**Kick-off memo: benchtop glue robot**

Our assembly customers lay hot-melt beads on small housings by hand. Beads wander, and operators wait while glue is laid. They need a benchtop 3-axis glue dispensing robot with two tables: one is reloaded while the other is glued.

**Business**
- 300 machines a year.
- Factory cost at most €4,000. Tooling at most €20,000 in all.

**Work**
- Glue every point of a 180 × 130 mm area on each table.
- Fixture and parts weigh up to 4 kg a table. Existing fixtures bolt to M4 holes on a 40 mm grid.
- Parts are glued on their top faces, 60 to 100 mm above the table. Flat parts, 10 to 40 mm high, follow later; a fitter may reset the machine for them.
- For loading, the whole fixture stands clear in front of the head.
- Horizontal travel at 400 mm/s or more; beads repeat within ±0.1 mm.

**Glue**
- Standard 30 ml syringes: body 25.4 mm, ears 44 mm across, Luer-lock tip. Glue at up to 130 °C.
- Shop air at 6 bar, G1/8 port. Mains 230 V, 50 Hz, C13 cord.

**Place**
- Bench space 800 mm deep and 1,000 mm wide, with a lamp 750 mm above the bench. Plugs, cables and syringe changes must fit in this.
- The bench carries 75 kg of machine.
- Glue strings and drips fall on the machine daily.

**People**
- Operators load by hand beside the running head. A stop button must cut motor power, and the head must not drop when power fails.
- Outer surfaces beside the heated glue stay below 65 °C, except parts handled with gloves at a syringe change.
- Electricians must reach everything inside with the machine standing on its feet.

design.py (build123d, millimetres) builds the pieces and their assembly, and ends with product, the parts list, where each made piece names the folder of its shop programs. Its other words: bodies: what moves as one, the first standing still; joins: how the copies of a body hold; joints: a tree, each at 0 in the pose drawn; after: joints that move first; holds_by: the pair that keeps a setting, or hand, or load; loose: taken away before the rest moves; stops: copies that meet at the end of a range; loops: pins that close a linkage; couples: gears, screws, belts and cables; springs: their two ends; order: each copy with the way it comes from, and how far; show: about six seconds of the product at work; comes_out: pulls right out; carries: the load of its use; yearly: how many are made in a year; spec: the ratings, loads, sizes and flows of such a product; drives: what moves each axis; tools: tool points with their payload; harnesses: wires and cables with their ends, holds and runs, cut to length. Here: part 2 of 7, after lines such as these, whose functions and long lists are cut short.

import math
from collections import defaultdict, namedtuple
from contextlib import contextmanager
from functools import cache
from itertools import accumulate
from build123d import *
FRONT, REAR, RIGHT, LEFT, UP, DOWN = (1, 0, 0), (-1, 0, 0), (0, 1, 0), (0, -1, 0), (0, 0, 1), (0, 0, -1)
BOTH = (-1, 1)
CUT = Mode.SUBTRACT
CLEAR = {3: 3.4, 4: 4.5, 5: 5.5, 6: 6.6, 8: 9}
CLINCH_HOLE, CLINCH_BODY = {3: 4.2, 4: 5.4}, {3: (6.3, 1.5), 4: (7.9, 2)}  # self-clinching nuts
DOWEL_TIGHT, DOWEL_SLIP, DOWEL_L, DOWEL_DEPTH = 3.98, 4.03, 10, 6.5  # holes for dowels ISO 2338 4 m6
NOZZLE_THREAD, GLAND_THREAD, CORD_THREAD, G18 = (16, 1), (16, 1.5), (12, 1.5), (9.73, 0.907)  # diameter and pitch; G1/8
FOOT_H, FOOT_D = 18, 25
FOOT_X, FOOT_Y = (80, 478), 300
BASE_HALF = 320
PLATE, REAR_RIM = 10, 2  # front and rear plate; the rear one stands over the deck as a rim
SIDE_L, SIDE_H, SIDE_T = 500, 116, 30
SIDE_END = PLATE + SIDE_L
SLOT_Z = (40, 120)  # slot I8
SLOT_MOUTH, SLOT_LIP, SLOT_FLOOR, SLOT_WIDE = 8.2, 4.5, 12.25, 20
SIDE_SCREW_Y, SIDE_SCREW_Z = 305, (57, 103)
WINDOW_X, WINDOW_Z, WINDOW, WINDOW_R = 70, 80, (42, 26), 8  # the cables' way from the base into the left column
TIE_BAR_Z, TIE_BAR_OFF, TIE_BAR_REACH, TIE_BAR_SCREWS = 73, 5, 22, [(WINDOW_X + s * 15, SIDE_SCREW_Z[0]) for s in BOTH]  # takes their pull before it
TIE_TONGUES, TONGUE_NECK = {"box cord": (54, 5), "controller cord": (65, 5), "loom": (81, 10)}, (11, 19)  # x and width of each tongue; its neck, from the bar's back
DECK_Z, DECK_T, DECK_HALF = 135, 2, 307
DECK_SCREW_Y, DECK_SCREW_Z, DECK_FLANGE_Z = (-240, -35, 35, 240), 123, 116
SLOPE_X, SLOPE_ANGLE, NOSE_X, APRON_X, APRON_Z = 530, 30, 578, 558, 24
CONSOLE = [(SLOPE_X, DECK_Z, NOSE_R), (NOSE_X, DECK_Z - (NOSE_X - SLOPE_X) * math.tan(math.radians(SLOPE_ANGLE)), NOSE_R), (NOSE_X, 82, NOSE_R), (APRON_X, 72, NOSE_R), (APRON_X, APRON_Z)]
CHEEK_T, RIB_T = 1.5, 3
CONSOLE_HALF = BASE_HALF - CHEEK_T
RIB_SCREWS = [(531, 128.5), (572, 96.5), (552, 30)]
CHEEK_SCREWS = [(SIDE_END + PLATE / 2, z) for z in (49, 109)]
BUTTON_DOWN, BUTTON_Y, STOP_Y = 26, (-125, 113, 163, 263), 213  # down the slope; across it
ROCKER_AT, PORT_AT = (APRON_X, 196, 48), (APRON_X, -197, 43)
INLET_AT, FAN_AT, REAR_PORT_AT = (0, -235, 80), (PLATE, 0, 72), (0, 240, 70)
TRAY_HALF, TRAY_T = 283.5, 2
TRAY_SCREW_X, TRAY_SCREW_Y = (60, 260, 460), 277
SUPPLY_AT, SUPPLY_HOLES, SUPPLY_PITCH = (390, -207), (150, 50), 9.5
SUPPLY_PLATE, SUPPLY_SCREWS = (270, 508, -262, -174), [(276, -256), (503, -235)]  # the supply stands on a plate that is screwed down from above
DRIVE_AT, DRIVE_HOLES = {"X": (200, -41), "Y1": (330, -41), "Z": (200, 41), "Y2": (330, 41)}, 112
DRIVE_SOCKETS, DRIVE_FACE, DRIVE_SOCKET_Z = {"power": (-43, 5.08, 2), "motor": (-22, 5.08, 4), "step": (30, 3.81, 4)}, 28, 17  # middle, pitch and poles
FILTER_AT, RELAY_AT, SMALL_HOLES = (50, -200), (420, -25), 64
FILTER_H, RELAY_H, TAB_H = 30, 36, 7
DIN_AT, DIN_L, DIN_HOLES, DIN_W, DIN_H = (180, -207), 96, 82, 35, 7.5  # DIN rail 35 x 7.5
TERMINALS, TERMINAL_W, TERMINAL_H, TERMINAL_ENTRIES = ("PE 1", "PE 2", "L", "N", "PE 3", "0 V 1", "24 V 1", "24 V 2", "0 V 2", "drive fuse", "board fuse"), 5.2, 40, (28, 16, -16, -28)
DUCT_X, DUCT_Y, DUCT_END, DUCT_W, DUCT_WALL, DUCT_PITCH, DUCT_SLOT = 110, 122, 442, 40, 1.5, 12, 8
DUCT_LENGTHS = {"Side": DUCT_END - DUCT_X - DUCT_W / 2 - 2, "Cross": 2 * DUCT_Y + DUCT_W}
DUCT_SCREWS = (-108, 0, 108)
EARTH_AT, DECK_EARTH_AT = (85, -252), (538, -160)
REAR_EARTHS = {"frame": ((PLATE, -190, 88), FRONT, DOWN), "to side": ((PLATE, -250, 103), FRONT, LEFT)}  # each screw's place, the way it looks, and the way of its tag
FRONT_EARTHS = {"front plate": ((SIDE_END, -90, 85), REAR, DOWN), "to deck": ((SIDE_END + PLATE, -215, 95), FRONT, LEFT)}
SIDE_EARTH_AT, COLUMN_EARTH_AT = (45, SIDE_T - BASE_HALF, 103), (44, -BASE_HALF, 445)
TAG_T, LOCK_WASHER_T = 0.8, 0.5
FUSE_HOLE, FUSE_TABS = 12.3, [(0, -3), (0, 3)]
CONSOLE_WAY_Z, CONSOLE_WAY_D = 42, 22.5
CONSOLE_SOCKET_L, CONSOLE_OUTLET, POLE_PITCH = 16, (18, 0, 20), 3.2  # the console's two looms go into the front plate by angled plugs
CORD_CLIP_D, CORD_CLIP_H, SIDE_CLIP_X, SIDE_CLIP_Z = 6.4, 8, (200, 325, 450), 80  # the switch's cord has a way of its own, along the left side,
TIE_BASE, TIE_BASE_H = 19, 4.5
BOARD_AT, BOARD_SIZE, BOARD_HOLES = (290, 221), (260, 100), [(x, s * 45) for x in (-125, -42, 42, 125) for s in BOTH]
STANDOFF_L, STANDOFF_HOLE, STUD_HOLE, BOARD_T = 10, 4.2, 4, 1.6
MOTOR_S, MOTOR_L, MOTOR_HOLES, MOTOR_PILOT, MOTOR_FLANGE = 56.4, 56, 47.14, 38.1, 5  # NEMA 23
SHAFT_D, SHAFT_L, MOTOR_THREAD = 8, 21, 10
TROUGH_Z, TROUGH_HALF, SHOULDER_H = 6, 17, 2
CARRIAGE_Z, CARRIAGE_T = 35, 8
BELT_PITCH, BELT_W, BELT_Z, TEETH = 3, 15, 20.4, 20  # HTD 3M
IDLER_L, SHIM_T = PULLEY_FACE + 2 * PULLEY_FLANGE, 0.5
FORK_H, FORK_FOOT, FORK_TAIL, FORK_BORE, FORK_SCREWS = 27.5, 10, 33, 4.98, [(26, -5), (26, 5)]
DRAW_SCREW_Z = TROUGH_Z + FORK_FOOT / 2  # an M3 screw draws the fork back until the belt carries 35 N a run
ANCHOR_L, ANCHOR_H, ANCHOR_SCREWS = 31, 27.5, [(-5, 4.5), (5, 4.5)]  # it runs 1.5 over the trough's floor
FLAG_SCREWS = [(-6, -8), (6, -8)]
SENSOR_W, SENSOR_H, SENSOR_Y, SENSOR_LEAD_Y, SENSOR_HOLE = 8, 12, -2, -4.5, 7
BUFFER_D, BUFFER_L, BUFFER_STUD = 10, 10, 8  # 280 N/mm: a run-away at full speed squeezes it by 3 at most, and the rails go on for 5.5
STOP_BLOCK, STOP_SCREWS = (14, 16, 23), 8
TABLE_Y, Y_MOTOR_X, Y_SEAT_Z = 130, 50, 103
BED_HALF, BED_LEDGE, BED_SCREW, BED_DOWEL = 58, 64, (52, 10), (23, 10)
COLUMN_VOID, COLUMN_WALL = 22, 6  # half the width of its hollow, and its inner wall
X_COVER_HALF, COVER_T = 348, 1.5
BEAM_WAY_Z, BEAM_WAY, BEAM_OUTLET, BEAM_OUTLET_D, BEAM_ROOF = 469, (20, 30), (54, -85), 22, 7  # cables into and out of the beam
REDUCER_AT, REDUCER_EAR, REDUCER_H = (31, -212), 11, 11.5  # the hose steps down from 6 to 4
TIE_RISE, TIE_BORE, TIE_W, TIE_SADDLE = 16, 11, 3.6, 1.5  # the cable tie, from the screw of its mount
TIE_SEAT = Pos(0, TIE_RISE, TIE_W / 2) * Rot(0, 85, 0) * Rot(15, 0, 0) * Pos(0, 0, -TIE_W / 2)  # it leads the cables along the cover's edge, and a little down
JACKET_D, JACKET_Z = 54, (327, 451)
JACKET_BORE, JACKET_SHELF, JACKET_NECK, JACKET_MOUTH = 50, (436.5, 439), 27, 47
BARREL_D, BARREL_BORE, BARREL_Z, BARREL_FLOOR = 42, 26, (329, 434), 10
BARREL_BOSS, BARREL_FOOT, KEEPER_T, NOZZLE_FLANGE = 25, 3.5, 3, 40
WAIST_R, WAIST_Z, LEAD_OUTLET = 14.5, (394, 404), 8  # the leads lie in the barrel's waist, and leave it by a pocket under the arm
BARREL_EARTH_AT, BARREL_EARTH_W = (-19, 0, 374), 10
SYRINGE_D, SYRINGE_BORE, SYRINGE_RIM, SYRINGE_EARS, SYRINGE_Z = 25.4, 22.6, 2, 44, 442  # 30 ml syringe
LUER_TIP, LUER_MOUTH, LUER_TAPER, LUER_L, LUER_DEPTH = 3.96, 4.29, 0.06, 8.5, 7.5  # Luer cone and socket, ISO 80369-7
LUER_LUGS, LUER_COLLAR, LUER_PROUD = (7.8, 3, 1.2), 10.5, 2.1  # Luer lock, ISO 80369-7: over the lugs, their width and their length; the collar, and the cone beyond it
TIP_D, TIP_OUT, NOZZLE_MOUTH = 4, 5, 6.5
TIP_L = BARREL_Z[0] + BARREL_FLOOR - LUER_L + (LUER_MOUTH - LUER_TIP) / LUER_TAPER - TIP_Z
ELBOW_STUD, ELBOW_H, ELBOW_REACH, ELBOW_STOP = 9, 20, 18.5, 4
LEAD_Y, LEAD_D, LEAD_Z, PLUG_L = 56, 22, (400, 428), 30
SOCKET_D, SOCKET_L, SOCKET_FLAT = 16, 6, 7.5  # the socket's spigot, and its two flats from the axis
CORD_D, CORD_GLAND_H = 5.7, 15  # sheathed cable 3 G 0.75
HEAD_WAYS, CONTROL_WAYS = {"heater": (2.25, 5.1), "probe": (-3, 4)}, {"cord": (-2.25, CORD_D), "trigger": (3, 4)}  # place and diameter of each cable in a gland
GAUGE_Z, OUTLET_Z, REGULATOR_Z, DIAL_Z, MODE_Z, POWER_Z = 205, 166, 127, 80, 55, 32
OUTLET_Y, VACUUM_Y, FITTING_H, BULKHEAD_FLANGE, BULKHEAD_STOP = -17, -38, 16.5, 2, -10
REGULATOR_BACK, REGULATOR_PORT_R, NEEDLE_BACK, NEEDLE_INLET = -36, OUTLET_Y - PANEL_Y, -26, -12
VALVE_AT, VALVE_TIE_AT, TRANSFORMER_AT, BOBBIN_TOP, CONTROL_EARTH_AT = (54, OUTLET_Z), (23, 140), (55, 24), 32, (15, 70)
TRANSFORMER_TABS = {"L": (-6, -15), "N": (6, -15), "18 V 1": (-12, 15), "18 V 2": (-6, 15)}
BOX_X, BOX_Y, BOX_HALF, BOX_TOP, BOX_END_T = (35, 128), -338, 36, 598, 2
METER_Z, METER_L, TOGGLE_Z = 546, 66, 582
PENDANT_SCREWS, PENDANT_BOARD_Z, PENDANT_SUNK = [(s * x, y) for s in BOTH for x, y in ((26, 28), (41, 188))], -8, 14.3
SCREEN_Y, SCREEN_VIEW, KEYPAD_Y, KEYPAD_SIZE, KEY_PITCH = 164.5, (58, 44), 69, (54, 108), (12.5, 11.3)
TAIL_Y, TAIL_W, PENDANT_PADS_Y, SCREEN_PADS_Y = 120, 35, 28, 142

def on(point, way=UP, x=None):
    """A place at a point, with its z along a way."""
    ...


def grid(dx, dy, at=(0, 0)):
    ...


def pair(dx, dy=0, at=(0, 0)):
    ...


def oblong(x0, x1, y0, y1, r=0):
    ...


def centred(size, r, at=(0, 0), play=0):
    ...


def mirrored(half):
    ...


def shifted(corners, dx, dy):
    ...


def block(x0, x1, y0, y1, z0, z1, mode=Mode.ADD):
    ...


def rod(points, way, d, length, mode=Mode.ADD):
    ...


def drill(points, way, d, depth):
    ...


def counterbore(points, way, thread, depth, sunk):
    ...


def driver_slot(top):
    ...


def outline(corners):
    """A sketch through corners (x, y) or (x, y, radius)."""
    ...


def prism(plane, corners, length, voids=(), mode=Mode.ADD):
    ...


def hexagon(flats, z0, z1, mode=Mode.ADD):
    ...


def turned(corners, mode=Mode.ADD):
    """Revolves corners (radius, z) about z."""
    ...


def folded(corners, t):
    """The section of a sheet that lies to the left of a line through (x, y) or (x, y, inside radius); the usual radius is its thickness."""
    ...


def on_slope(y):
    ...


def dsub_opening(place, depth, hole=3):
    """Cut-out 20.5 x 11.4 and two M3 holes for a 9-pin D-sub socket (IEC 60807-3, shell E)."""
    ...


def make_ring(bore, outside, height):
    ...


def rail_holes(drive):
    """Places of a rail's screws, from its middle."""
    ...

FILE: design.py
def make_fan():
    """Its rotor is drawn as one with its frame."""
    with BuildPart() as fan:
        prism(Plane.XY, oblong(-30, 30, -30, 30, 4), 25)
        turned(oblong(15.5, 28.5, 0, 25), CUT)
        with Locations((0, 0, 1.5)), PolarLocations(22, 3):
            Box(15, 3, 3)
        with Locations((0, 0, 14)), PolarLocations(20.5, 7):
            Box(13, 1.2, 18, rotation=(35, 0, 0))
        drill([(x, y, 0) for x, y in grid(50, 50)], UP, 4.3, 25)
    return fan.part


def make_power_supply():
    with BuildPart() as supply:
        block(-107.5, 107.5, -57.5, 57.5, 0, 30)
        block(-107.5, -90.5, -56, 56, 8, 30, CUT)
        block(-105, -93, -4.5 * SUPPLY_PITCH, 4.5 * SUPPLY_PITCH, 8, 15)
        with Locations((-99, 0, 15)):  # screw terminals between barriers
            with GridLocations(1, SUPPLY_PITCH, 1, 10):
                Box(12, 1.2, 14)
            with GridLocations(1, SUPPLY_PITCH, 1, 9):
                Cylinder(3.2, 6)
        with Locations((45, 0, 30)), GridLocations(7, 1, 8, 1):
            Box(4, 52, 2, mode=CUT)
        drill([(x, y, 0) for x, y in grid(*SUPPLY_HOLES)], UP, 4, 5)
    return supply.part


def make_stepper_drive():
    with BuildPart() as drive:
        block(-59, 59, -37.75, 37.75, 0, 4)
        block(-51, 51, -37.75, DRIVE_FACE, 4, 34)
        with Locations((0, -28, 24)), GridLocations(1, 5, 1, 4):  # cooling fins
            Box(102, 3, 30, mode=CUT)
        for x, pitch, poles in DRIVE_SOCKETS.values():  # for pluggable screw terminals
            with Locations((x, DRIVE_FACE, DRIVE_SOCKET_Z)):
                Box(pitch * poles + 0.4, 16, 9, mode=CUT)
            with Locations((x, DRIVE_FACE - 4.25, DRIVE_SOCKET_Z)), GridLocations(pitch, 1, poles, 1):  # their pins
                Box(1, 7.5, 1)
        block(-6, 14, DRIVE_FACE, DRIVE_FACE + 3, 12, 20)  # switches for current and microsteps
        drill([(x, 0, 0) for x, _ in pair(DRIVE_HOLES)], UP, 4.5, 4)
    return drive.part


def flat_tabs(points, z):
    for x, y in points:
        block(x - 0.4, x + 0.4, y - 2.4, y + 2.4, z, z + TAB_H)


def make_flanged_unit(width, height, tabs):
    """A filter or relay on a foot with two holes."""
    with BuildPart() as unit:
        prism(Plane.XY, oblong(-SMALL_HOLES / 2 - 5, SMALL_HOLES / 2 + 5, -8, 8, 3), 1.5)
        prism(Plane.XY, oblong(-25, 25, -width / 2, width / 2, 2), height)
        flat_tabs(tabs, height)
        drill([(x, 0, 0) for x, _ in pair(SMALL_HOLES)], UP, 4.3, 1.5)
    return unit.part


def make_filter_terminal():
    """A tab in its insulating bush."""
    with BuildPart() as bush:
        rod([(0, 0, 0)], UP, 10, 2.5)
        flat_tabs([(0, 0)], 0)
    return bush.part


def make_din_rail():
    with BuildPart() as rail:
        prism(Plane.YZ.offset(-DIN_L / 2), mirrored([(13.5, 0), (13.5, DIN_H - 1), (DIN_W / 2, DIN_H - 1), (DIN_W / 2, DIN_H), (12.5, DIN_H), (12.5, 1)]), DIN_L)
        drill([(x, 0, 0) for x, _ in pair(DIN_HOLES)], UP, CLEAR[4], 1)
    return rail.part


DIN_FOOT = [(DIN_W / 2, DIN_H), (DIN_W / 2, DIN_H - 1), (DIN_W / 2 - 0.6, DIN_H - 1), (DIN_W / 2 + 0.4, 3.5), (DIN_W / 2 + 1.4, 3.5), (DIN_W / 2 + 1.4, 15), (DIN_W / 2 + 3, 15), (DIN_W / 2 + 3, DIN_H)]


def make_rail_terminal():
    """Four spring clamps, entered from above; it snaps over the rail."""
    with BuildPart() as terminal:
        prism(Plane.YZ.offset(-TERMINAL_W / 2), mirrored([*DIN_FOOT, (34, DIN_H), (34, TERMINAL_H, 2), (8, TERMINAL_H), (8, TERMINAL_H - 4)]), TERMINAL_W)
        drill([(0, y, TERMINAL_H) for y in TERMINAL_ENTRIES], DOWN, 3.4, 3)
    return terminal.part


def make_fuse_terminal():
    """Its blade fuse lies between the clamps of one side and those of the other."""
    with BuildPart() as terminal:
        add(make_rail_terminal())
        prism(Plane.XY.offset(TERMINAL_H - 4), centred((3.8, 11), 0.5), 9)
    return terminal.part


def make_rail_stop():
    with BuildPart() as stop:
        prism(Plane.YZ.offset(-TERMINAL_W / 2), mirrored([*DIN_FOOT, (23, DIN_H), (23, 28, 2), (10, 35)]), TERMINAL_W)
    return stop.part


def duct_slots(length):
    """Places of a duct's slots, from its middle."""
    count = int(length / DUCT_PITCH / 2 - 0.5)
    return [k * DUCT_PITCH for k in range(-count, count + 1)]


def make_duct(length, branches=()):
    """Slotted wiring duct; its fingers are broken out where another one branches off toward -y."""
    w, t = DUCT_W / 2, DUCT_WALL
    with BuildPart() as duct:
        prism(Plane.YZ.offset(-length / 2), mirrored([(w, 0), (w, DUCT_W - 5), (w - 0.6, DUCT_W - 5), (w - 0.6, DUCT_W - 3), (w, DUCT_W - 3), (w, DUCT_W), (w - t, DUCT_W), (w - t, t)]), length)
        with Locations(*[(x, 0, 4 + w) for x in duct_slots(length)]):
            Box(DUCT_SLOT, DUCT_W, DUCT_W, mode=CUT)
        for x in branches:
            block(x - w, x + w, -w, 0, t, DUCT_W, CUT)
        drill([(x, 0, 0) for x in DUCT_SCREWS], UP, CLEAR[4], t)
    return duct.part


def make_duct_lid(length):
    w = DUCT_W / 2
    with BuildPart() as lid:
        prism(Plane.YZ.offset(-length / 2), mirrored([(w, 0), (w, -3), (w - 0.5, -3), (w + 0.2, -4.8), (w + 1.2, -4.8), (w + 1.2, 1.2, 1)]), length)
    return lid.part


def make_earth_tag():
    """Ring terminal; its wire leaves along +x."""
    with BuildPart() as tag:
        rod([(0, 0, 0)], UP, 8, TAG_T)
        block(0, 8, -1.4, 1.4, 0, TAG_T)
        rod([(7, 0, 2)], FRONT, 4, 8)
        drill([(15, 0, 2)], REAR, 2.4, 4)
        drill([(0, 0, 0)], UP, 4.3, TAG_T)
    return tag.part


def make_toothed_washer(bore, outside):
    with BuildPart() as washer:
        add(make_ring(bore, outside, LOCK_WASHER_T))
        with PolarLocations(outside / 2, 10):
            Box(outside / 4, 0.5, 3 * LOCK_WASHER_T, mode=CUT)
    return washer.part


def make_tie_base():
    """Self-adhesive; the cables run along x over its bridge, and the tie passes under it."""
    with BuildPart() as base:
        prism(Plane.XY, centred((TIE_BASE, TIE_BASE), 2), 1.5)
        prism(Plane.XZ.offset(-2.5), mirrored([(6, 0), (4.5, TIE_BASE_H, 1)]), 5, [oblong(-2.5, 2.5, 1.5, 3.2)])
    return base.part


def make_cord_clip():
    """Self-adhesive; the cord runs along x."""
    with BuildPart() as clip:
        prism(Plane.XY, oblong(-12, 12, -6, 6, 2), 1.5)
        block(-2.5, 2.5, -3, 3, 0, CORD_CLIP_H)
        rod([(-2.5, 0, CORD_CLIP_H)], FRONT, CORD_CLIP_D + 2.5, 5)
        drill([(-2.5, 0, CORD_CLIP_H)], FRONT, CORD_CLIP_D, 5)
    return clip.part


def make_console_socket():
    """z = 0 lies on the panel."""
    with BuildPart() as socket:
        turned([(0, -CONSOLE_SOCKET_L), (11, -CONSOLE_SOCKET_L), (11, 0), (13, 0), (13, 2), (9, 2), (9, 8), (0, 8)])
    return socket.part


def make_console_plug():
    """Angled: the loom leaves along +x through its clamp. Its coupling ring is drawn as one with its insert."""
    reach, _, height = CONSOLE_OUTLET
    with BuildPart() as plug:
        turned([(0, 8), (9, 8), (9, 2.5), (11.5, 2.5), (11.5, 11, 1), (8, 11), (8, height + 8, 1.5), (0, height + 8)])
        rod([CONSOLE_OUTLET], REAR, 12, reach)
    return plug.part


def make_harness_sleeve():
    """Lines the window in the base's side; z = 0 lies under its collar."""
    bore = centred(WINDOW, WINDOW_R - 1, play=-1)
    with BuildPart() as sleeve:
        prism(Plane.XY.offset(-SIDE_T), centred(WINDOW, WINDOW_R), SIDE_T, [bore])
        prism(Plane.XY, centred(WINDOW, WINDOW_R + 2, play=2), 1.5, [bore])
    return sleeve.part


def make_grommet(hole, panel):
    with BuildPart() as grommet:
        r = hole / 2
        turned([(r - 1.5, -panel - 1.5), (r + 2, -panel - 1.5), (r + 2, -panel), (r, -panel), (r, 0), (r + 2, 0), (r + 2, 1.5, 1), (r - 1.5, 1.5)])
    return grommet.part


def beam_way(plane, length, play=0, mode=Mode.ADD):
    """The upright slot from the left column into the beam."""
    with BuildSketch(plane) as slot:
        SlotOverall(BEAM_WAY[1] + 2 * play, BEAM_WAY[0] + 2 * play, rotation=90)
    extrude(slot.sketch, amount=length, mode=mode)


def make_oval_grommet():
    with BuildPart() as grommet:
        beam_way(Plane.XY, -COLUMN_WALL)
        for z in (0, -COLUMN_WALL - 1.5):
            beam_way(Plane.XY.offset(z), 1.5, 2)
        beam_way(Plane.XY.offset(1.5), -COLUMN_WALL - 3, -1.5, CUT)
    return grommet.part


def make_tie_mount():
    """Its screw lies on z; the tie passes through its saddle."""
    with BuildPart() as mount:
        prism(Plane.XY, oblong(-4.5, 4.5, -4, 8, 2), 2)
        block(-4.5, 4.5, 4.5, TIE_RISE - TIE_BORE / 2 + TIE_SADDLE, -0.5, TIE_W + 0.5)
        with Locations(TIE_SEAT * Pos(0, 0, -0.1)):
            add(make_ring(TIE_BORE, TIE_BORE + 3, TIE_W + 0.2), mode=CUT)
        drill([(0, 0, 0)], UP, CLEAR[3], 2)
    return mount.part


def make_cable_tie():
    with BuildPart() as tie:
        add(make_ring(TIE_BORE, TIE_BORE + 2, TIE_W))
        prism(Plane.XY.offset(-0.8), oblong(-2.5, 2.5, TIE_BORE / 2 + 0.2, TIE_BORE / 2 + 6, 1), TIE_W + 1.6)
    return tie.part


def make_air_fitting(height=FITTING_H + 3):
    """G1/8, push-in 6."""
    with BuildPart() as body:
        turned([(0, -6), (4.865, -6), (4.865, 0), (5.9, 0), (5.9, height), (0, height)])
        hexagon(13, 0, 5)
        turned([(0, -6), (2.25, -6), (2.25, 2), (3, 2), (3, height), (0, height)], CUT)
    return body.part


def make_outlet_fitting():
    with BuildPart() as body:
        add(make_air_fitting(FITTING_H))
        drill([(0, 0, FITTING_H)], DOWN, 8.5, 5)
    return body.part


def make_collet(tube):
    with BuildPart() as collet:
        turned([(tube / 2, -5), (4.25, -5), (4.25, 0), (6, 0), (6, 3, 0.6), (tube / 2, 3)])
    return collet.part


def make_elbow_stud():
    with BuildPart() as stud:
        hexagon(13, 0, ELBOW_STUD)
        rod([(0, 0, 0)], DOWN, 9.73, 6)
        rod([(0, 0, ELBOW_STUD)], UP, 8, 5)
        drill([(0, 0, -6)], UP, 4.2, ELBOW_STUD + 11)
    return stud.part


def make_elbow_body(tube):
    with BuildPart() as body:
        turned([(0, ELBOW_STUD), (6.5, ELBOW_STUD), (6.5, ELBOW_H + 7, 4), (0, ELBOW_H + 7)])
        rod([(0, 0, ELBOW_H)], FRONT, 10, 8)
        rod([(ELBOW_REACH, 0, ELBOW_H)], REAR, 12.8, 11.5)
        drill([(0, 0, 0)], UP, 4.2, ELBOW_H + 2)
        drill([(0, 0, ELBOW_STUD)], UP, 8, 5)
        drill([(0, 0, ELBOW_H)], FRONT, 3.2, ELBOW_STOP)
        drill([(ELBOW_REACH, 0, ELBOW_H)], REAR, 8.5, 5)
        drill([(ELBOW_STOP, 0, ELBOW_H)], FRONT, tube, ELBOW_REACH)  # push-in 4 or 6
    return body.part


TEE_AT, TEE_ARM, PUSH_IN = 12, 19, 14  # the branch from the stem's shoulder; each mouth from the branch's axis; a mouth's depth
STEM_L = NEEDLE_BACK + PUSH_IN - REGULATOR_BACK + FITTING_H + 3 + TEE_AT


def make_air_tee():
    """A stem for a push-in 6, and two push-in 6 mouths: ahead and toward +x."""
    with BuildPart() as tee:
        turned([(0, -16), (3, -16), (3, 0), (5.5, 1), (5.5, TEE_AT + TEE_ARM), (0, TEE_AT + TEE_ARM)])
        rod([(0, 0, TEE_AT)], FRONT, 10.5, TEE_ARM)
        drill([(0, 0, -16)], UP, 4, 16 + TEE_AT + TEE_ARM)
        drill([(0, 0, TEE_AT)], FRONT, 3.8, TEE_ARM)
        drill([(0, 0, TEE_AT + TEE_ARM)], DOWN, 6, PUSH_IN)
        drill([(TEE_ARM, 0, TEE_AT)], REAR, 6, PUSH_IN)
    return tee.part


def make_stem_elbow():
    """A long stem for a push-in 6, and a push-in 6 mouth toward +x; z = 0 is the mouth's axis."""
    with BuildPart() as elbow:
        turned([(0, -STEM_L), (3, -STEM_L), (3, -26), (5.5, -24), (5.5, 6, 3), (0, 6)])
        rod([(0, 0, 0)], FRONT, 10.5, TEE_ARM)
        drill([(0, 0, -STEM_L)], UP, 4, STEM_L + 2.5)
        drill([(0, 0, 0)], FRONT, 3.8, TEE_ARM)
        drill([(TEE_ARM, 0, 0)], REAR, 6, PUSH_IN)
    return elbow.part


def make_reducer():
    """Push-in 6 toward -y, push-in 4 toward +y; z = 0 is its foot."""
    with BuildPart() as reducer:
        prism(Plane.XY, oblong(-3, REDUCER_EAR + 4, -4, 4, 2), 3)
        block(-2, 2, -4, 4, 0, REDUCER_H)
        for way, tube in ((LEFT, 6), (RIGHT, 4)):
            rod([(0, 0, REDUCER_H)], way, tube + 5.5, PUSH_IN + 2)
        for way, tube in ((LEFT, 6), (RIGHT, 4)):
            drill([(0, 0, REDUCER_H)], way, 3, 2)
            drill([(0, 2 * way[1], REDUCER_H)], way, tube, PUSH_IN)
        drill([(REDUCER_EAR, 0, 0)], UP, 3.3, 3)
    return reducer.part


def make_bulkhead():
    """M14 bulkhead: G1/8 port outside, push-in 6 inside."""
    top, end = BULKHEAD_FLANGE, BULKHEAD_STOP - PUSH_IN
    with BuildPart() as body:
        turned([(3, end), (7, end), (7, 0), (8.5, 0), (8.5, top, 0.5), (4.865, top), (4.865, top - 9), (2.25, top - 9), (2.25, BULKHEAD_STOP), (3, BULKHEAD_STOP)])
    return body.part


GAUGE_BACK = REGULATOR_BACK - COVER_T


def make_gauge_case():
    """G1/8 port in its back."""
    port = GAUGE_BACK + 9
    with BuildPart() as case:
        turned([(4.865, GAUGE_BACK), (7.5, GAUGE_BACK), (7.5, -24), (20, -24), (20, 0), (23, 0), (23, 5, 2.5), (19, 5), (19, 1), (0.75, 1), (0.75, 4), (0, 4), (0, port), (4.865, port)])
    return case.part


def make_gauge_lens():
    with BuildPart() as lens:
        turned(oblong(0, 19, 4.2, 5))
    return lens.part


def make_gauge_dial():
    with BuildPart() as dial:
        turned(oblong(1, 18.9, 1, 2))
        with Locations((0, 0, 2)), PolarLocations(15.5, 11, -45, 270, endpoint=True):
            Box(4, 0.6, 0.6, mode=CUT)
    return dial.part


def make_gauge_pointer():
    with BuildPart() as pointer:
        prism(Plane.XY.offset(2.4), [(-7, -1.2), (15, -0.3), (15, 0.3), (-7, 1.2)], 0.6)
        turned(oblong(0.75, 2.25, 2.2, 4))
        drill([(0, 0, 0)], UP, 1.5, 5)
    return pointer.part


REGULATOR_PORTS = [(0, -REGULATOR_PORT_R), (REGULATOR_PORT_R, 0), (0, REGULATOR_PORT_R)]  # supply, outlet, gauge


def make_regulator_body():
    with BuildPart() as body:
        prism(Plane.XY.offset(REGULATOR_BACK), oblong(-20, 20, -20, 20, 4), -REGULATOR_BACK)
        turned([(0, 0), (15, 0), (15, 14), (13.5, 19), (5, 19), (5, 30), (0, 30)])
        drill([(x, y, REGULATOR_BACK) for x, y in REGULATOR_PORTS], UP, 9.73, 9)
        drill([(x, y, REGULATOR_BACK) for x, y in REGULATOR_PORTS], UP, 4, 16)
        drill([(0, 0, -22)], UP, 35, 5)  # chamber under the diaphragm
    return body.part


def make_knob(d, height, bore, depth):
    with BuildPart() as knob:
        turned([(bore / 2, 0), (d / 2, 0), (0.46 * d, height, 1.5), (0.25 * d, height), (0.25 * d, height - 0.5), (0, height - 0.5), (0, depth), (bore / 2, depth)])
        with Locations((0, 0, 0.7 * height)), PolarLocations(0.53 * d, 12):
            Cylinder(0.08 * d, 0.7 * height, mode=CUT)
    return knob.part


def make_potentiometer():
    with BuildPart() as body:
        turned([(0, -8.5), (8.25, -8.5), (8.25, 0), (3.5, 0), (3.5, 5), (3.03, 5), (3.03, -3), (0, -3)])
        block(-7, 7, -15, -7, -3, -2)
    return body.part


VALVE_T, VALVE_AXIS, VALVE_FOOT, COIL_L, VENTURI_INLET = 26, -OUTLET_Y - COVER_T, REGULATOR_Z + ELBOW_H - OUTLET_Z, 28, 7
VALVE_PORTS = [((0, VALVE_FOOT, VALVE_AXIS), LEFT), ((15, 0, VALVE_AXIS), FRONT), ((0, 0, VALVE_T), UP)]  # supply, outlet, exhaust
VENTURI_AXIS = -VACUUM_Y - COVER_T - VALVE_T
VALVE_SCREWS = [(-10, -10), (-10, 10)]


def make_air_valve():
    with BuildPart() as valve:
        prism(Plane.XY, oblong(-15, 15, VALVE_FOOT, 15, 1.5), VALVE_T)
        rod([(0, 15, VALVE_AXIS)], RIGHT, 9, COIL_L + 5)  # the armature's tube
        for point, way in VALVE_PORTS:
            drill([point], -Vector(way), 9.73, 6.5)
            drill([point], -Vector(way), 3, math.dist(point, (0, 0, VALVE_AXIS)) - 2)
        drill([(0, -4, VALVE_AXIS)], RIGHT, 6, 12)  # poppet chamber
        drill([(x, y, 0) for x, y in VALVE_SCREWS], UP, 3.3, VALVE_T)
    return valve.part


def make_valve_coil():
    """It sits on the armature's tube, along z."""
    with BuildPart() as coil:
        prism(Plane.XY, oblong(-14, 11, -11, 11, 3), COIL_L)
        drill([(0, 0, 0)], UP, 9.1, COIL_L)
    return coil.part


def make_venturi():
    """Its jet, from +x to -x, draws on the valve's exhaust, so that the nozzle does not drip; both ends are push-in 6."""
    reach = VENTURI_INLET + PUSH_IN
    with BuildPart() as venturi:
        rod([(0, 0, -6)], UP, G18[0], VENTURI_AXIS + 6)
        hexagon(14, 0, 4)
        rod([(-reach, 0, VENTURI_AXIS)], FRONT, 11, 2 * reach)
        drill([(0, 0, -6)], UP, 3.5, VENTURI_AXIS + 8)
        for way, bore in ((FRONT, 1), (REAR, 3)):
            drill([(0, 0, VENTURI_AXIS)], way, bore, VENTURI_INLET)
            drill([(way[0] * VENTURI_INLET, 0, VENTURI_AXIS)], way, 6, PUSH_IN)
    return venturi.part


def make_silencer():
    """G1/8; the air leaves through its porous cone."""
    with BuildPart() as silencer:
        turned([(0, -6), (G18[0] / 2, -6), (G18[0] / 2, 0), (5.5, 0), (5.5, 4), (4, 17, 1), (0, 17)])
        hexagon(13, 0, 4)
        drill([(0, 0, -6)], UP, 5, 21)
    return silencer.part


def make_needle_valve():
    """Sets the venturi's air; z = 0 lies behind the panel, and both push-in 6 mouths look to the rear."""
    stop = NEEDLE_BACK + PUSH_IN
    with BuildPart() as body:
        prism(Plane.XY.offset(NEEDLE_BACK), oblong(NEEDLE_INLET - 6, 8, -8, 8, 3), -NEEDLE_BACK)
        rod([(0, 0, 0)], UP, 10, 8)
        drill([(x, 0, NEEDLE_BACK) for x in (0, NEEDLE_INLET)], UP, 6, PUSH_IN)
        drill([(x, 0, stop) for x in (0, NEEDLE_INLET)], UP, 2, 6)
        drill([(NEEDLE_INLET, 0, stop + 4.5)], FRONT, 1.5, -NEEDLE_INLET)
        drill([(0, 0, stop + 3)], UP, 6.06, 20)
    return body.part


def make_needle():
    stop = NEEDLE_BACK + PUSH_IN
    with BuildPart() as needle:
        turned([(0, stop + 0.5), (0.3, stop + 0.5), (1.4, stop + 7), (3, stop + 7), (3, 22.5), (0, 22.5)])
    return needle.part


def make_transformer():
    """An EI 48 core in its clamp frame."""
    with BuildPart() as core:
        prism(Plane.XY, oblong(-SMALL_HOLES / 2 - 5, SMALL_HOLES / 2 + 5, -9, 9, 3), 1.5)
        prism(Plane.XZ.offset(-9), oblong(-24, 24, 0, BOBBIN_TOP + 8, 1), 18, [oblong(x - 4, x + 4, 8, BOBBIN_TOP) for x in (-12, 12)])
        drill([(x, 0, 0) for x, _ in pair(SMALL_HOLES)], UP, 4.3, 1.5)
    return core.part


def make_transformer_coil():
    """Two windings side by side on a bobbin round the core's middle leg."""
    with BuildPart() as coil:
        prism(Plane.XY.offset(8), oblong(-14.5, 14.5, -17, 17, 6), BOBBIN_TOP - 8)
        for z in (8, 19.5, BOBBIN_TOP - 1):
            prism(Plane.XY.offset(z), oblong(-15.7, 15.7, -19, 19, 2), 1)
        block(-8, 8, -9, 9, 0, BOBBIN_TOP, CUT)
        flat_tabs(TRANSFORMER_TABS.values(), BOBBIN_TOP)
    return coil.part


def make_fuse_holder():
    """For a fuse 5 x 20; z = 0 lies on the panel."""
    with BuildPart() as holder:
        turned([(0, -26), (5.25, -26), (5.25, -10), (6, -10), (6, 0), (7.5, 0), (7.5, 3, 0.6), (5.5, 3), (5.5, 7, 1), (0, 7)])
        driver_slot(7)
        for _, y in FUSE_TABS:
            block(-1.4, 1.4, y - 0.25, y + 0.25, -32, -26)
    return holder.part


def meter_entry(side, row, entry):
    """Each push-in terminal in the temperature controller's back has two entries."""
    return side * (14 + 4.5 * entry), (row - 2.5) * 6.2, -METER_L


def make_meter_case():
    with BuildPart() as case:
        prism(Plane.XY, oblong(-24, 24, -24, 24, 2), 9)
        chamfer(case.edges().group_by(Axis.Z)[-1], 0.8)
        block(-22.2, 22.2, -22.2, 22.2, -METER_L, 0)
        block(-15, 15, -6, 14, 8, 9, CUT)
        rod([(x, -15, 9) for x in (-14.25, -4.75, 4.75, 14.25)], UP, 6.5, 0.8)
        drill([*[(-19, y, 9) for y in (-5, 1, 7, 13)], *[(19, y, 9) for y in (-3, 4, 11)]], DOWN, 2.2, 0.6)  # lamps
        drill([meter_entry(side, row, entry) for side in BOTH for row in range(6) for entry in (0, 1)], UP, 3, 3)
    return case.part


def make_meter_display():
    with BuildPart() as display:
        block(-14.9, 14.9, -5.9, 13.9, 8, 8.8)
    return display.part


def make_meter_clamp():
    with BuildPart() as clamp:
        prism(Plane.XY.offset(-BOX_END_T - 8), oblong(-25, 25, -25, 25, 1), 8, [oblong(-22.2, 22.2, -22.2, 22.2)])
    return clamp.part


TOGGLE_PIVOT, TOGGLE_THROW = 7, 20


def make_toggle_switch():
    """Its frame and threaded bush."""
    with BuildPart() as switch:
        block(-6.6, 6.6, -3.95, 3.95, -1.5, 0)
        turned([(0, 0), (3, 0), (3, 9), (2.2, 9), (1.85, TOGGLE_PIVOT), (1.85, 4.8), (0, 4.8)])
    return switch.part


def make_toggle_contacts():
    with BuildPart() as contacts:
        block(-6.6, 6.6, -3.95, 3.95, -9.7, -1.5)
        for x in (-4.7, 0):
            block(x - 0.4, x + 0.4, -1, 1, -13.9, -9.7)
    return contacts.part


def make_toggle_lever():
    with BuildPart() as lever:
        Sphere(1.8)
        turned([(0, 0), (1, 0), (1.3, 10.5, 1), (0, 10.5)])
    return lever.part


def make_syringe():
    """z = 0 is the underside of its ears; its shoulder stands on the barrel's floor, and its spout is a male Luer lock (ISO 80369-7)."""
    r, bore, floor = SYRINGE_D / 2, SYRINGE_BORE / 2, BARREL_Z[0] + BARREL_FLOOR - SYRINGE_Z
    end, collar = floor - LUER_L, floor - LUER_L + LUER_PROUD
    with BuildPart() as syringe:
        prism(Plane.XY, centred((SYRINGE_EARS, SYRINGE_D), 8), SYRINGE_RIM)
        drill([(0, 0, 0)], UP, SYRINGE_BORE, SYRINGE_RIM)
        turned([(1, end), (LUER_TIP / 2, end), ((LUER_TIP + LUER_TAPER * LUER_L) / 2, floor), (r, floor, 1), (r, 0), (bore, 0), (bore, floor + 5), (1, floor + 1.5)])
        turned(oblong(LUER_LUGS[0] / 2, LUER_COLLAR / 2, collar, floor))  # its two-start thread is left plain
    return syringe.part


def make_piston():
    r = SYRINGE_BORE / 2
    with BuildPart() as piston:
        turned([(0, 0), (r, 4), (r, 16), (r - 1, 16), (r - 1, 5), (0, 1.5)])
    return piston.part

def make_tip():
    """Its hub is a female Luer lock (ISO 80369-7): half a turn by hand runs its two lugs into the syringe's collar, and they keep it pressed on the cone."""
    r, floor, (over, width, length) = TIP_D / 2 - 0.02, TIP_L - LUER_DEPTH, LUER_LUGS
    hub = 3.3
    with BuildPart() as tip:
        turned(oblong(0, over / 2, TIP_L - length, TIP_L))
        block(-over, over, -width / 2, width / 2, 0, TIP_L, Mode.INTERSECT)
        turned([(0, 0), (0.7, 0), (r, 2), (r, floor - 1), (hub, floor - 1), (hub, TIP_L), (0, TIP_L)])
        hexagon(8, floor - 5, floor - 1)
        turned([(0, 0), (0.3, 0), (1, 3), (1, floor), ((LUER_MOUTH - LUER_TAPER * LUER_DEPTH) / 2, floor), (LUER_MOUTH / 2, TIP_L), (0, TIP_L)], CUT)
    return tip.part


def make_lagging():
    """4 of aerogel felt (0.023 W/m K) keep the jacket under 60 C with the barrel at 150 C; z = 0 is the jacket's foot."""
    low, (x, _, z) = JACKET_Z[0], BARREL_EARTH_AT
    with BuildPart() as lagging:
        turned(oblong(BARREL_D / 2, JACKET_BORE / 2, BARREL_Z[0] + BARREL_FOOT - low, JACKET_SHELF[0] - low))
        jacket_openings()
        block(-JACKET_D, x, -BARREL_EARTH_W / 2, BARREL_EARTH_W / 2, z - BARREL_EARTH_W / 2 - low, sum(WAIST_Z) / 2 - low, CUT)
    return lagging.part


def make_clamp_knob():
    """Lobed knob with an M5 x 40 stud."""
    with BuildPart() as knob:
        turned([(0, -40), (1.8, -40), (2.5, -39.3), (2.5, 0), (6, 0), (6.5, 7), (10, 7), (10, 16, 1.5), (0, 16)])
        with Locations((0, 0, 12)), PolarLocations(11.5, 6):
            Cylinder(3.2, 11, mode=CUT)
    return knob.part


def make_o_ring():
    with BuildPart() as ring:
        Torus(10.5, 1)
    return ring.part


def make_lead_socket():
    """z = 0 seats on the lead housing, which it earths."""
    r = SOCKET_D / 2
    with BuildPart() as shell:
        turned([(6, -SOCKET_L), (r - 0.04, -SOCKET_L), (r - 0.04, 0), (9.5, 0), (9.5, 2), (r, 2), (r, 9), (6, 9)])
        block(-r, r, SOCKET_FLAT, r, -SOCKET_L, 0, CUT)
        block(-r, -SOCKET_FLAT, -r, r, -SOCKET_L, 0, CUT)
    return shell.part


def make_lead_plug():
    """Its coupling ring is drawn as one with its shell."""
    r = GLAND_THREAD[0] / 2
    with BuildPart() as shell:
        turned([(r, 3), (10, 3), (10, 12, 1), (8.5, 12), (8.5, 13), (9.3, 13), (9.3, PLUG_L), (r, PLUG_L), (r, PLUG_L - 7), (6, PLUG_L - 7), (6, 9), (r, 9)])
        with Locations((0, 0, 7)), PolarLocations(10.4, 18):
            Cylinder(0.8, 6, mode=CUT)
    return shell.part


def gland_ways(ways, start, length):
    for x, d in ways.values():
        drill([(x, 0, start)], UP, d, length)


def make_lead_gland(ways):
    with BuildPart() as gland:
        turned([(0, -6), (8, -6), (8, 0), (6.5, 0), (6.5, 12, 1), (0, 12)])
        hexagon(17, 0, 3)
        prism(Plane.YZ.offset(-2), oblong(-10, 10, 6, 11, 2), 4)  # the saddle clamp and its screws
        rod([(2, s * 7.7, 8.5) for s in BOTH], FRONT, 4, 1.6)
        gland_ways(ways, -6, 18)
    return gland.part


def make_box_gland():
    with BuildPart() as gland:
        turned([(0, -7), (8, -7), (8, 0), (8.5, 0), (8.5, 16, 3), (0, 16)])
        hexagon(19, 0, 3)
        hexagon(19, 5, 12)
        gland_ways(HEAD_WAYS, -7, 23)
    return gland.part


def make_cord_gland():
    r = CORD_THREAD[0] / 2
    with BuildPart() as gland:
        turned([(0, -8), (r, -8), (r, 0), (6.5, 0), (6.5, CORD_GLAND_H, 2.5), (0, CORD_GLAND_H)])
        hexagon(14, 0, 3)
        hexagon(14, 5, 11)
        drill([(0, 0, -8)], UP, CORD_D, CORD_GLAND_H + 8)
    return gland.part


def make_earth_lug():
    """Lies on the toggle switch's bush; its wire is soldered to the tail."""
    with BuildPart() as lug:
        rod([(0, 0, 0)], UP, 11, LOCK_WASHER_T)
        prism(Plane.XZ.offset(-2), folded([(14, -7), (14, LOCK_WASHER_T), (0, LOCK_WASHER_T)], LOCK_WASHER_T), 4)
        drill([(0, 0, 0)], UP, 6.2, LOCK_WASHER_T)
    return lug.part


def make_screen():
    with BuildPart() as screen:
        block(-34.5, 34.5, -25, 25, 0, 5)
        prism(Plane.XY, centred(SCREEN_VIEW, 1), -PENDANT_BOARD_Z - 0.4)
    return screen.part


def make_keypad():
    with BuildPart() as keypad:
        prism(Plane.XY, centred(KEYPAD_SIZE, 4), 0.6)
        with BuildSketch(Plane.XY.offset(0.6)):
            with GridLocations(*KEY_PITCH, 4, 9):
                RectangleRounded(9, 8, 3)
        extrude(amount=0.7)
        block(-TAIL_W / 2, TAIL_W / 2, TAIL_Y - KEYPAD_Y - 0.2, TAIL_Y - KEYPAD_Y + 0.2, 0.6 + PENDANT_BOARD_Z, 0)  # tail with 13 solder pins
    return keypad.part


# ---------------------------------------------------------------- Base

Y_FRAMES = [on((Y_MOTOR_X, s * TABLE_Y, Y_SEAT_Z), UP, FRONT) for s in BOTH]
SIDE_SCREWS = [(s * SIDE_SCREW_Y, z) for s in BOTH for z in SIDE_SCREW_Z]
BED_SCREWS, BED_DOWELS = ([(a * TABLE_Y + b * y, Y_SEAT_Z + z) for a in BOTH for b in BOTH] for y, z in (BED_SCREW, BED_DOWEL))


def make_base_side():
    """Extrusion; x along it from its middle, y inward from its outer face. The left side has the cables' window too."""
    middle, ledge = PLATE + SIDE_L / 2, DECK_Z - DECK_T - FOOT_H
    rebate, tray, flange = BASE_HALF - DECK_HALF - 0.3, BASE_HALF - TRAY_HALF - 0.5, BASE_HALF - TRAY_SCREW_Y + 5
    section = [(0, 0, 1), (tray, 0), (tray, TRAY_T), (flange, TRAY_T), (flange, 8, 1), (SIDE_T, 8, 2), (SIDE_T, ledge, 1), (rebate, ledge), (rebate, SIDE_H), (0, SIDE_H, 1)]
    half = [(-1, SLOT_MOUTH / 2), (SLOT_LIP, SLOT_MOUTH / 2), (SLOT_LIP, SLOT_WIDE / 2), (7, SLOT_WIDE / 2), (SLOT_FLOOR, SLOT_WIDE / 2 + 7 - SLOT_FLOOR)]
    slots = [shifted([*half, *[(y, -z) for y, z in half[::-1]]], 0, z - FOOT_H) for z in SLOT_Z]  # slot I8
    grooves = [shifted([(-0.2, -0.9), (0.6, 0), (-0.2, 0.9)], 0, z - FOOT_H) for z in (57, *range(68, 93, 3), 103)]
    voids = [oblong(5, 25, 46, 78, 2), oblong(17, 25, 11, 32, 2), oblong(17, 25, 92, 110, 2)]
    with BuildPart() as side:
        prism(Plane.YZ.offset(-SIDE_L / 2), section, SIDE_L, slots + grooves + voids)
        for s in BOTH:
            drill([(s * SIDE_L / 2, BASE_HALF - SIDE_SCREW_Y, z - FOOT_H) for z in SIDE_SCREW_Z], (-s, 0, 0), 6, 21)
            drill([(s * (x - middle), BASE_HALF - FOOT_Y, 0) for x in FOOT_X], UP, 6, 15)
        drill([(x - middle, BASE_HALF - TRAY_SCREW_Y, 0) for x in TRAY_SCREW_X], UP, 4, 8)
    return side.part


def make_left_side():
    with BuildPart() as side:
        add(make_base_side())
        prism(Plane.XZ, centred(WINDOW, WINDOW_R, (WINDOW_X - PLATE - SIDE_L / 2, WINDOW_Z - FOOT_H)), -SIDE_T, mode=CUT)
        drill([(x - PLATE - SIDE_L / 2, SIDE_T, z - FOOT_H) for x, z in TIE_BAR_SCREWS], LEFT, 4, 13)
        drill([(SIDE_EARTH_AT[0] - PLATE - SIDE_L / 2, SIDE_T, SIDE_EARTH_AT[2] - FOOT_H)], LEFT, 4, 10)
    return side.part


def make_tie_bar():
    """Each cable that goes up the column is tied to a tongue of its own; x from the window's middle, y from the bar's back, z from its top."""
    t, half, (root, head) = TRAY_T, WINDOW[0] / 2 + 2, TONGUE_NECK
    holes = [(x - WINDOW_X, 0, z - TIE_BAR_Z) for x, z in TIE_BAR_SCREWS]
    with BuildPart() as bar:
        prism(Plane.YZ.offset(-half), folded([(root, 0), (0, 0), (0, holes[0][2] - 7)], t), 2 * half)
        for x, width in TIE_TONGUES.values():
            w = width / 2
            prism(Plane.XY.offset(-t), shifted(mirrored([(w, root), (w, head), (w + 1.5, head, 0.5), (w + 1.5, TIE_BAR_REACH, 1)]), x - WINDOW_X, 0), t)
        drill(holes, RIGHT, CLEAR[4], t)
    return bar.part


def make_rear_plate():
    with BuildPart() as plate:
        block(0, PLATE, -BASE_HALF, BASE_HALF, FOOT_H, DECK_Z + REAR_RIM)
        counterbore([(0, y, z) for y, z in SIDE_SCREWS], FRONT, 6, PLATE, 6)
        counterbore([(0, y, z) for y, z in BED_SCREWS], FRONT, 5, PLATE, 5)
        counterbore([(0, y, DECK_SCREW_Z) for y in DECK_SCREW_Y], FRONT, 4, PLATE, 4)
        prism(Plane.YZ, shifted(oblong(-13.75, 13.75, -16, 16, 3), *INLET_AT[1:]), PLATE, mode=CUT)  # IEC C14 inlet
        drill([(0, y, z) for y, z in pair(40, at=INLET_AT[1:])], FRONT, 3, PLATE)
        with BuildSketch(Plane.YZ):  # fan grille
            for k in range(-2, 3):
                with Locations((FAN_AT[1], FAN_AT[2] + 9.5 * k)):
                    SlotOverall((56, 52, 38)[abs(k)], 6.5)
        extrude(amount=PLATE, mode=CUT)
        drill([(0, y, z) for y, z in grid(50, 50, FAN_AT[1:])], FRONT, 4, PLATE)
        dsub_opening(on(REAR_PORT_AT, REAR, LEFT), PLATE)
        drill([point for point, *_ in REAR_EARTHS.values()], REAR, 4, PLATE)
        drill([(PLATE, y, z) for y, z in BED_DOWELS], REAR, DOWEL_SLIP, DOWEL_DEPTH)
    return plate.part


def make_front_plate():
    """The deck's rear flanges pass through its three notches."""
    inner, outer, side = TABLE_Y - BED_LEDGE, TABLE_Y + BED_LEDGE, BASE_HALF - SIDE_T
    notches = [oblong(a, b, DECK_FLANGE_Z - 6, DECK_Z + 10, 6.5) for a, b in ((-side, -outer), (-inner, inner), (outer, side))]
    with BuildPart() as plate:
        prism(Plane.YZ, oblong(-CONSOLE_HALF, CONSOLE_HALF, FOOT_H + TRAY_T, DECK_Z - DECK_T), PLATE, notches)
        drill([(0, y, z) for (_, y, z), *_ in FRONT_EARTHS.values()], FRONT, 4, PLATE)
        drill([(0, s * DUCT_Y, CONSOLE_WAY_Z) for s in BOTH], FRONT, CONSOLE_WAY_D, PLATE)  # mains and signals pass apart
        counterbore([(PLATE, y, z) for y, z in SIDE_SCREWS], REAR, 6, PLATE, 6)
        counterbore([(PLATE, y, z) for y, z in BED_SCREWS], REAR, 5, PLATE, 5)
        drill([(0, y, z) for y, z in BED_DOWELS], FRONT, DOWEL_SLIP, DOWEL_DEPTH)
        for s in BOTH:
            drill([(x - SIDE_END, s * CONSOLE_HALF, z) for x, z in CHEEK_SCREWS], (0, -s, 0), 3, 9)
    return plate.part


def make_deck():
    """One sheet: rear flange, deck and console. It slides out forward under the tables, which opens the base from above and the console from behind."""
    line = [(SIDE_END + PLATE + 1, APRON_Z), *CONSOLE[::-1], (PLATE, DECK_Z), (PLATE, DECK_FLANGE_Z)]
    relief = PLATE + 2.5 * DECK_T
    with BuildPart() as deck:
        prism(Plane.XZ.offset(-CONSOLE_HALF), folded(line, DECK_T), 2 * CONSOLE_HALF)
        for s in BOTH:
            block(0, SIDE_END + 0.3, s * DECK_HALF, s * BASE_HALF, 0, DECK_Z, CUT)
            block(0, relief, s * (BASE_HALF - SIDE_T - 1), s * BASE_HALF, 0, DECK_Z, CUT)
            block(0, SIDE_END + 0.3, s * TABLE_Y - BED_HALF - 0.5, s * TABLE_Y + BED_HALF + 0.5, 0, DECK_Z, CUT)
            block(0, relief, s * TABLE_Y - BED_LEDGE - 1, s * TABLE_Y + BED_LEDGE + 1, 0, DECK_Z, CUT)
        drill([(PLATE, y, DECK_SCREW_Z) for y in DECK_SCREW_Y], FRONT, CLINCH_HOLE[4], DECK_T)
        for places, d in ((BUTTON_Y, 19.2), ((STOP_Y,), 16.2)):
            with Locations(*[on_slope(y) for y in places]):
                Cylinder(d / 2, 3 * DECK_T, mode=CUT)
        with Locations(ROCKER_AT):
            Box(3 * DECK_T, 22, 28.7, mode=CUT)
        dsub_opening(on(PORT_AT, FRONT, RIGHT), DECK_T, CLEAR[3])
        with Locations(PORT_AT):  # its screws' holes are slotted into it, which leaves no thin webs
            Box(3 * DECK_T, 25, CLEAR[3], mode=CUT)
        drill([(*DECK_EARTH_AT, APRON_Z)], UP, STUD_HOLE, DECK_T)
    return deck.part


def make_console_rib():
    """Welded into each end of the console for the end plate's screws."""
    start = SIDE_END + PLATE + 1
    corners = folded([(start, APRON_Z), *CONSOLE[::-1], (start, DECK_Z)], DECK_T)[len(CONSOLE) + 2:]
    with BuildPart() as rib:
        prism(Plane.XY, shifted(corners, -SIDE_END, -APRON_Z), RIB_T)
        drill([(x - SIDE_END, z - APRON_Z, 0) for x, z in RIB_SCREWS], UP, 3, RIB_T)
    return rib.part


def make_console_end():
    corners = folded([(SIDE_END + 0.3, APRON_Z), *CONSOLE[::-1], (SIDE_END + 0.3, DECK_Z)], DECK_T)[:len(CONSOLE) + 2]
    with BuildPart() as end:
        prism(Plane.XY, shifted(corners, -SIDE_END, -APRON_Z), CHEEK_T)
        drill([(x - SIDE_END, z - APRON_Z, 0) for x, z in RIB_SCREWS + CHEEK_SCREWS], UP, CLEAR[3], CHEEK_T)
    return end.part


TRAY_SCREWS = [(x, s * TRAY_SCREW_Y) for x in TRAY_SCREW_X for s in BOTH]
DRIVE_SCREWS = [p for at in DRIVE_AT.values() for p in pair(DRIVE_HOLES, at=at)]
DUCTS = [("Cross", Pos(DUCT_X, 0) * Rot(0, 0, 90)), *[("Side", Pos(DUCT_END - DUCT_LENGTHS["Side"] / 2, s * DUCT_Y)) for s in BOTH]]
UNIT_SCREWS = [p for at in (FILTER_AT, RELAY_AT) for p in pair(0, SMALL_HOLES, at)] + [tuple((place * Pos(x, 0)).position)[:2] for _, place in DUCTS for x in DUCT_SCREWS]
DIN_SCREWS = pair(DIN_HOLES, at=DIN_AT)
TRAY_NUTS = DRIVE_SCREWS + UNIT_SCREWS + DIN_SCREWS + SUPPLY_SCREWS


def make_tray():
    """The base's floor. It stays in place: each unit on it is wired and taken out from above."""
    with BuildPart() as tray:
        with BuildSketch():
            add(outline(oblong(PLATE + 0.5, SIDE_END - 0.5, -TRAY_HALF, TRAY_HALF, 2)))
            with Locations((470, 0)), GridLocations(1, 14, 1, 21):  # air inlets
                SlotOverall(40, 5, mode=CUT)
            for points, d in ((TRAY_SCREWS, CLEAR[4]), (grid(*SUPPLY_HOLES, SUPPLY_AT), 9), (TRAY_NUTS, CLINCH_HOLE[4]),
                              ([EARTH_AT], STUD_HOLE), (shifted(BOARD_HOLES, *BOARD_AT), STANDOFF_HOLE)):
                with Locations(*points):
                    Circle(d / 2, mode=CUT)
        extrude(amount=TRAY_T)
    return tray.part


def make_supply_plate():
    with BuildPart() as plate:
        prism(Plane.XY, shifted(oblong(*SUPPLY_PLATE, 3), -SUPPLY_AT[0], -SUPPLY_AT[1]), TRAY_T)
        drill([(x, y, 0) for x, y in grid(*SUPPLY_HOLES) + shifted(SUPPLY_SCREWS, -SUPPLY_AT[0], -SUPPLY_AT[1])], UP, CLEAR[4], TRAY_T)
    return plate.part


def bare_board(size, holes):
    with BuildPart() as board:
        prism(Plane.XY, centred(size, 2), BOARD_T)
        drill([(x, y, 0) for x, y in holes], UP, 3.2, BOARD_T)
    return board.part


def make_motion_board():
    return bare_board(BOARD_SIZE, BOARD_HOLES)


# ---------------------------------------------------------------- What all four belt axes share


def seat_z(drive):
    return CARRIAGE_Z - drive.guide.top


def rail_x(drive):
    return drive.at + sum(drive.ends) / 2


def rail_screws(drive):
    return [(rail_x(drive) + x, y) for y in drive.rails for x in rail_holes(drive)]


def block_screws(drive):
    return [p for y in drive.rails for s in BOTH for p in grid(*drive.guide.holes, (s * drive.blocks, y))]


def sensor_x(drive):
    return drive.at + drive.ends[drive.home]


def stop_blocks(drive):
    reach = drive.half + BUFFER_L + STOP_BLOCK[0] / 2
    return [(drive.at + drive.ends[k] + BOTH[k] * reach, drive.rails[0]) for k in drive.stops]


def stop_screws(drive):
    return [p for middle in stop_blocks(drive) for p in pair(0, STOP_SCREWS, middle)]


def drive_seats(drive):
    """Holes in a bed for motor (NEMA 23 mount), rails, stop blocks, idler fork and sensor."""
    drill([(0, 0, 0)], UP, MOTOR_PILOT + 0.1, CARRIAGE_Z)
    drill([(x, y, 0) for x, y in grid(MOTOR_HOLES, MOTOR_HOLES)], UP, 4, MOTOR_THREAD)
    drill([(x, y, seat_z(drive)) for x, y in rail_screws(drive)], DOWN, 3, 9)
    for x, y in stop_screws(drive):
        drill([(x, y, seat_z(drive))], DOWN, 4, 10)
    drill([(drive.centres + x, y, 0) for x, y in FORK_SCREWS], UP, 4, TROUGH_Z)
    drill([(x, y, 0) for x, y in pair(17, at=(sensor_x(drive), SENSOR_Y))], UP, 3, TROUGH_Z)
    drill([(drive.lead, SENSOR_LEAD_Y, 0)], UP, SENSOR_HOLE, TROUGH_Z)


def carriage_seats(drive, thickness, dy=0):
    """Holes in a carriage for the ball blocks, belt anchor, flag and buffers."""
    counterbore([(x, y + dy, thickness) for x, y in block_screws(drive) + ANCHOR_SCREWS], DOWN, 3, thickness, thickness - 4.8)
    drill([(x, y + dy, 0) for x, y in FLAG_SCREWS], UP, 3, CARRIAGE_T)
    for s in BOTH:
        drill([(s * drive.half, drive.rails[0] + dy, CARRIAGE_T / 2)], (-s, 0, 0), 4, BUFFER_STUD + 3)


def make_stop_block():
    """Stands on a bed beyond the rail's end, and meets the carriage's buffer."""
    with BuildPart() as stop:
        prism(Plane.XY, centred(STOP_BLOCK[:2], 1), STOP_BLOCK[2])
        drill([(x, y, 0) for x, y in pair(0, STOP_SCREWS)], UP, CLEAR[4], STOP_BLOCK[2])
    return stop.part


def make_idler_fork():
    gap, middle = IDLER_L / 2 + SHIM_T, BELT_Z - TROUGH_Z
    section = [(-6, 0), (FORK_TAIL, 0), (FORK_TAIL, FORK_FOOT), (18, FORK_FOOT, 2.6), (18, FORK_H), (-6, FORK_H), (-6, middle + gap), (13.5, middle + gap, 3), (13.5, middle - gap, 3), (-6, middle - gap)]
    with BuildPart() as fork:
        prism(Plane.XZ.offset(-10), section, 20)
        drill([(0, 0, 0)], UP, FORK_BORE, FORK_H)
        drill([(FORK_TAIL, 0, DRAW_SCREW_Z - TROUGH_Z)], REAR, 3, 13)
        with BuildSketch():  # slots to tension the belt
            with Locations(*FORK_SCREWS):
                SlotOverall(8, CLEAR[4])
        extrude(amount=FORK_FOOT, mode=CUT)
    return fork.part
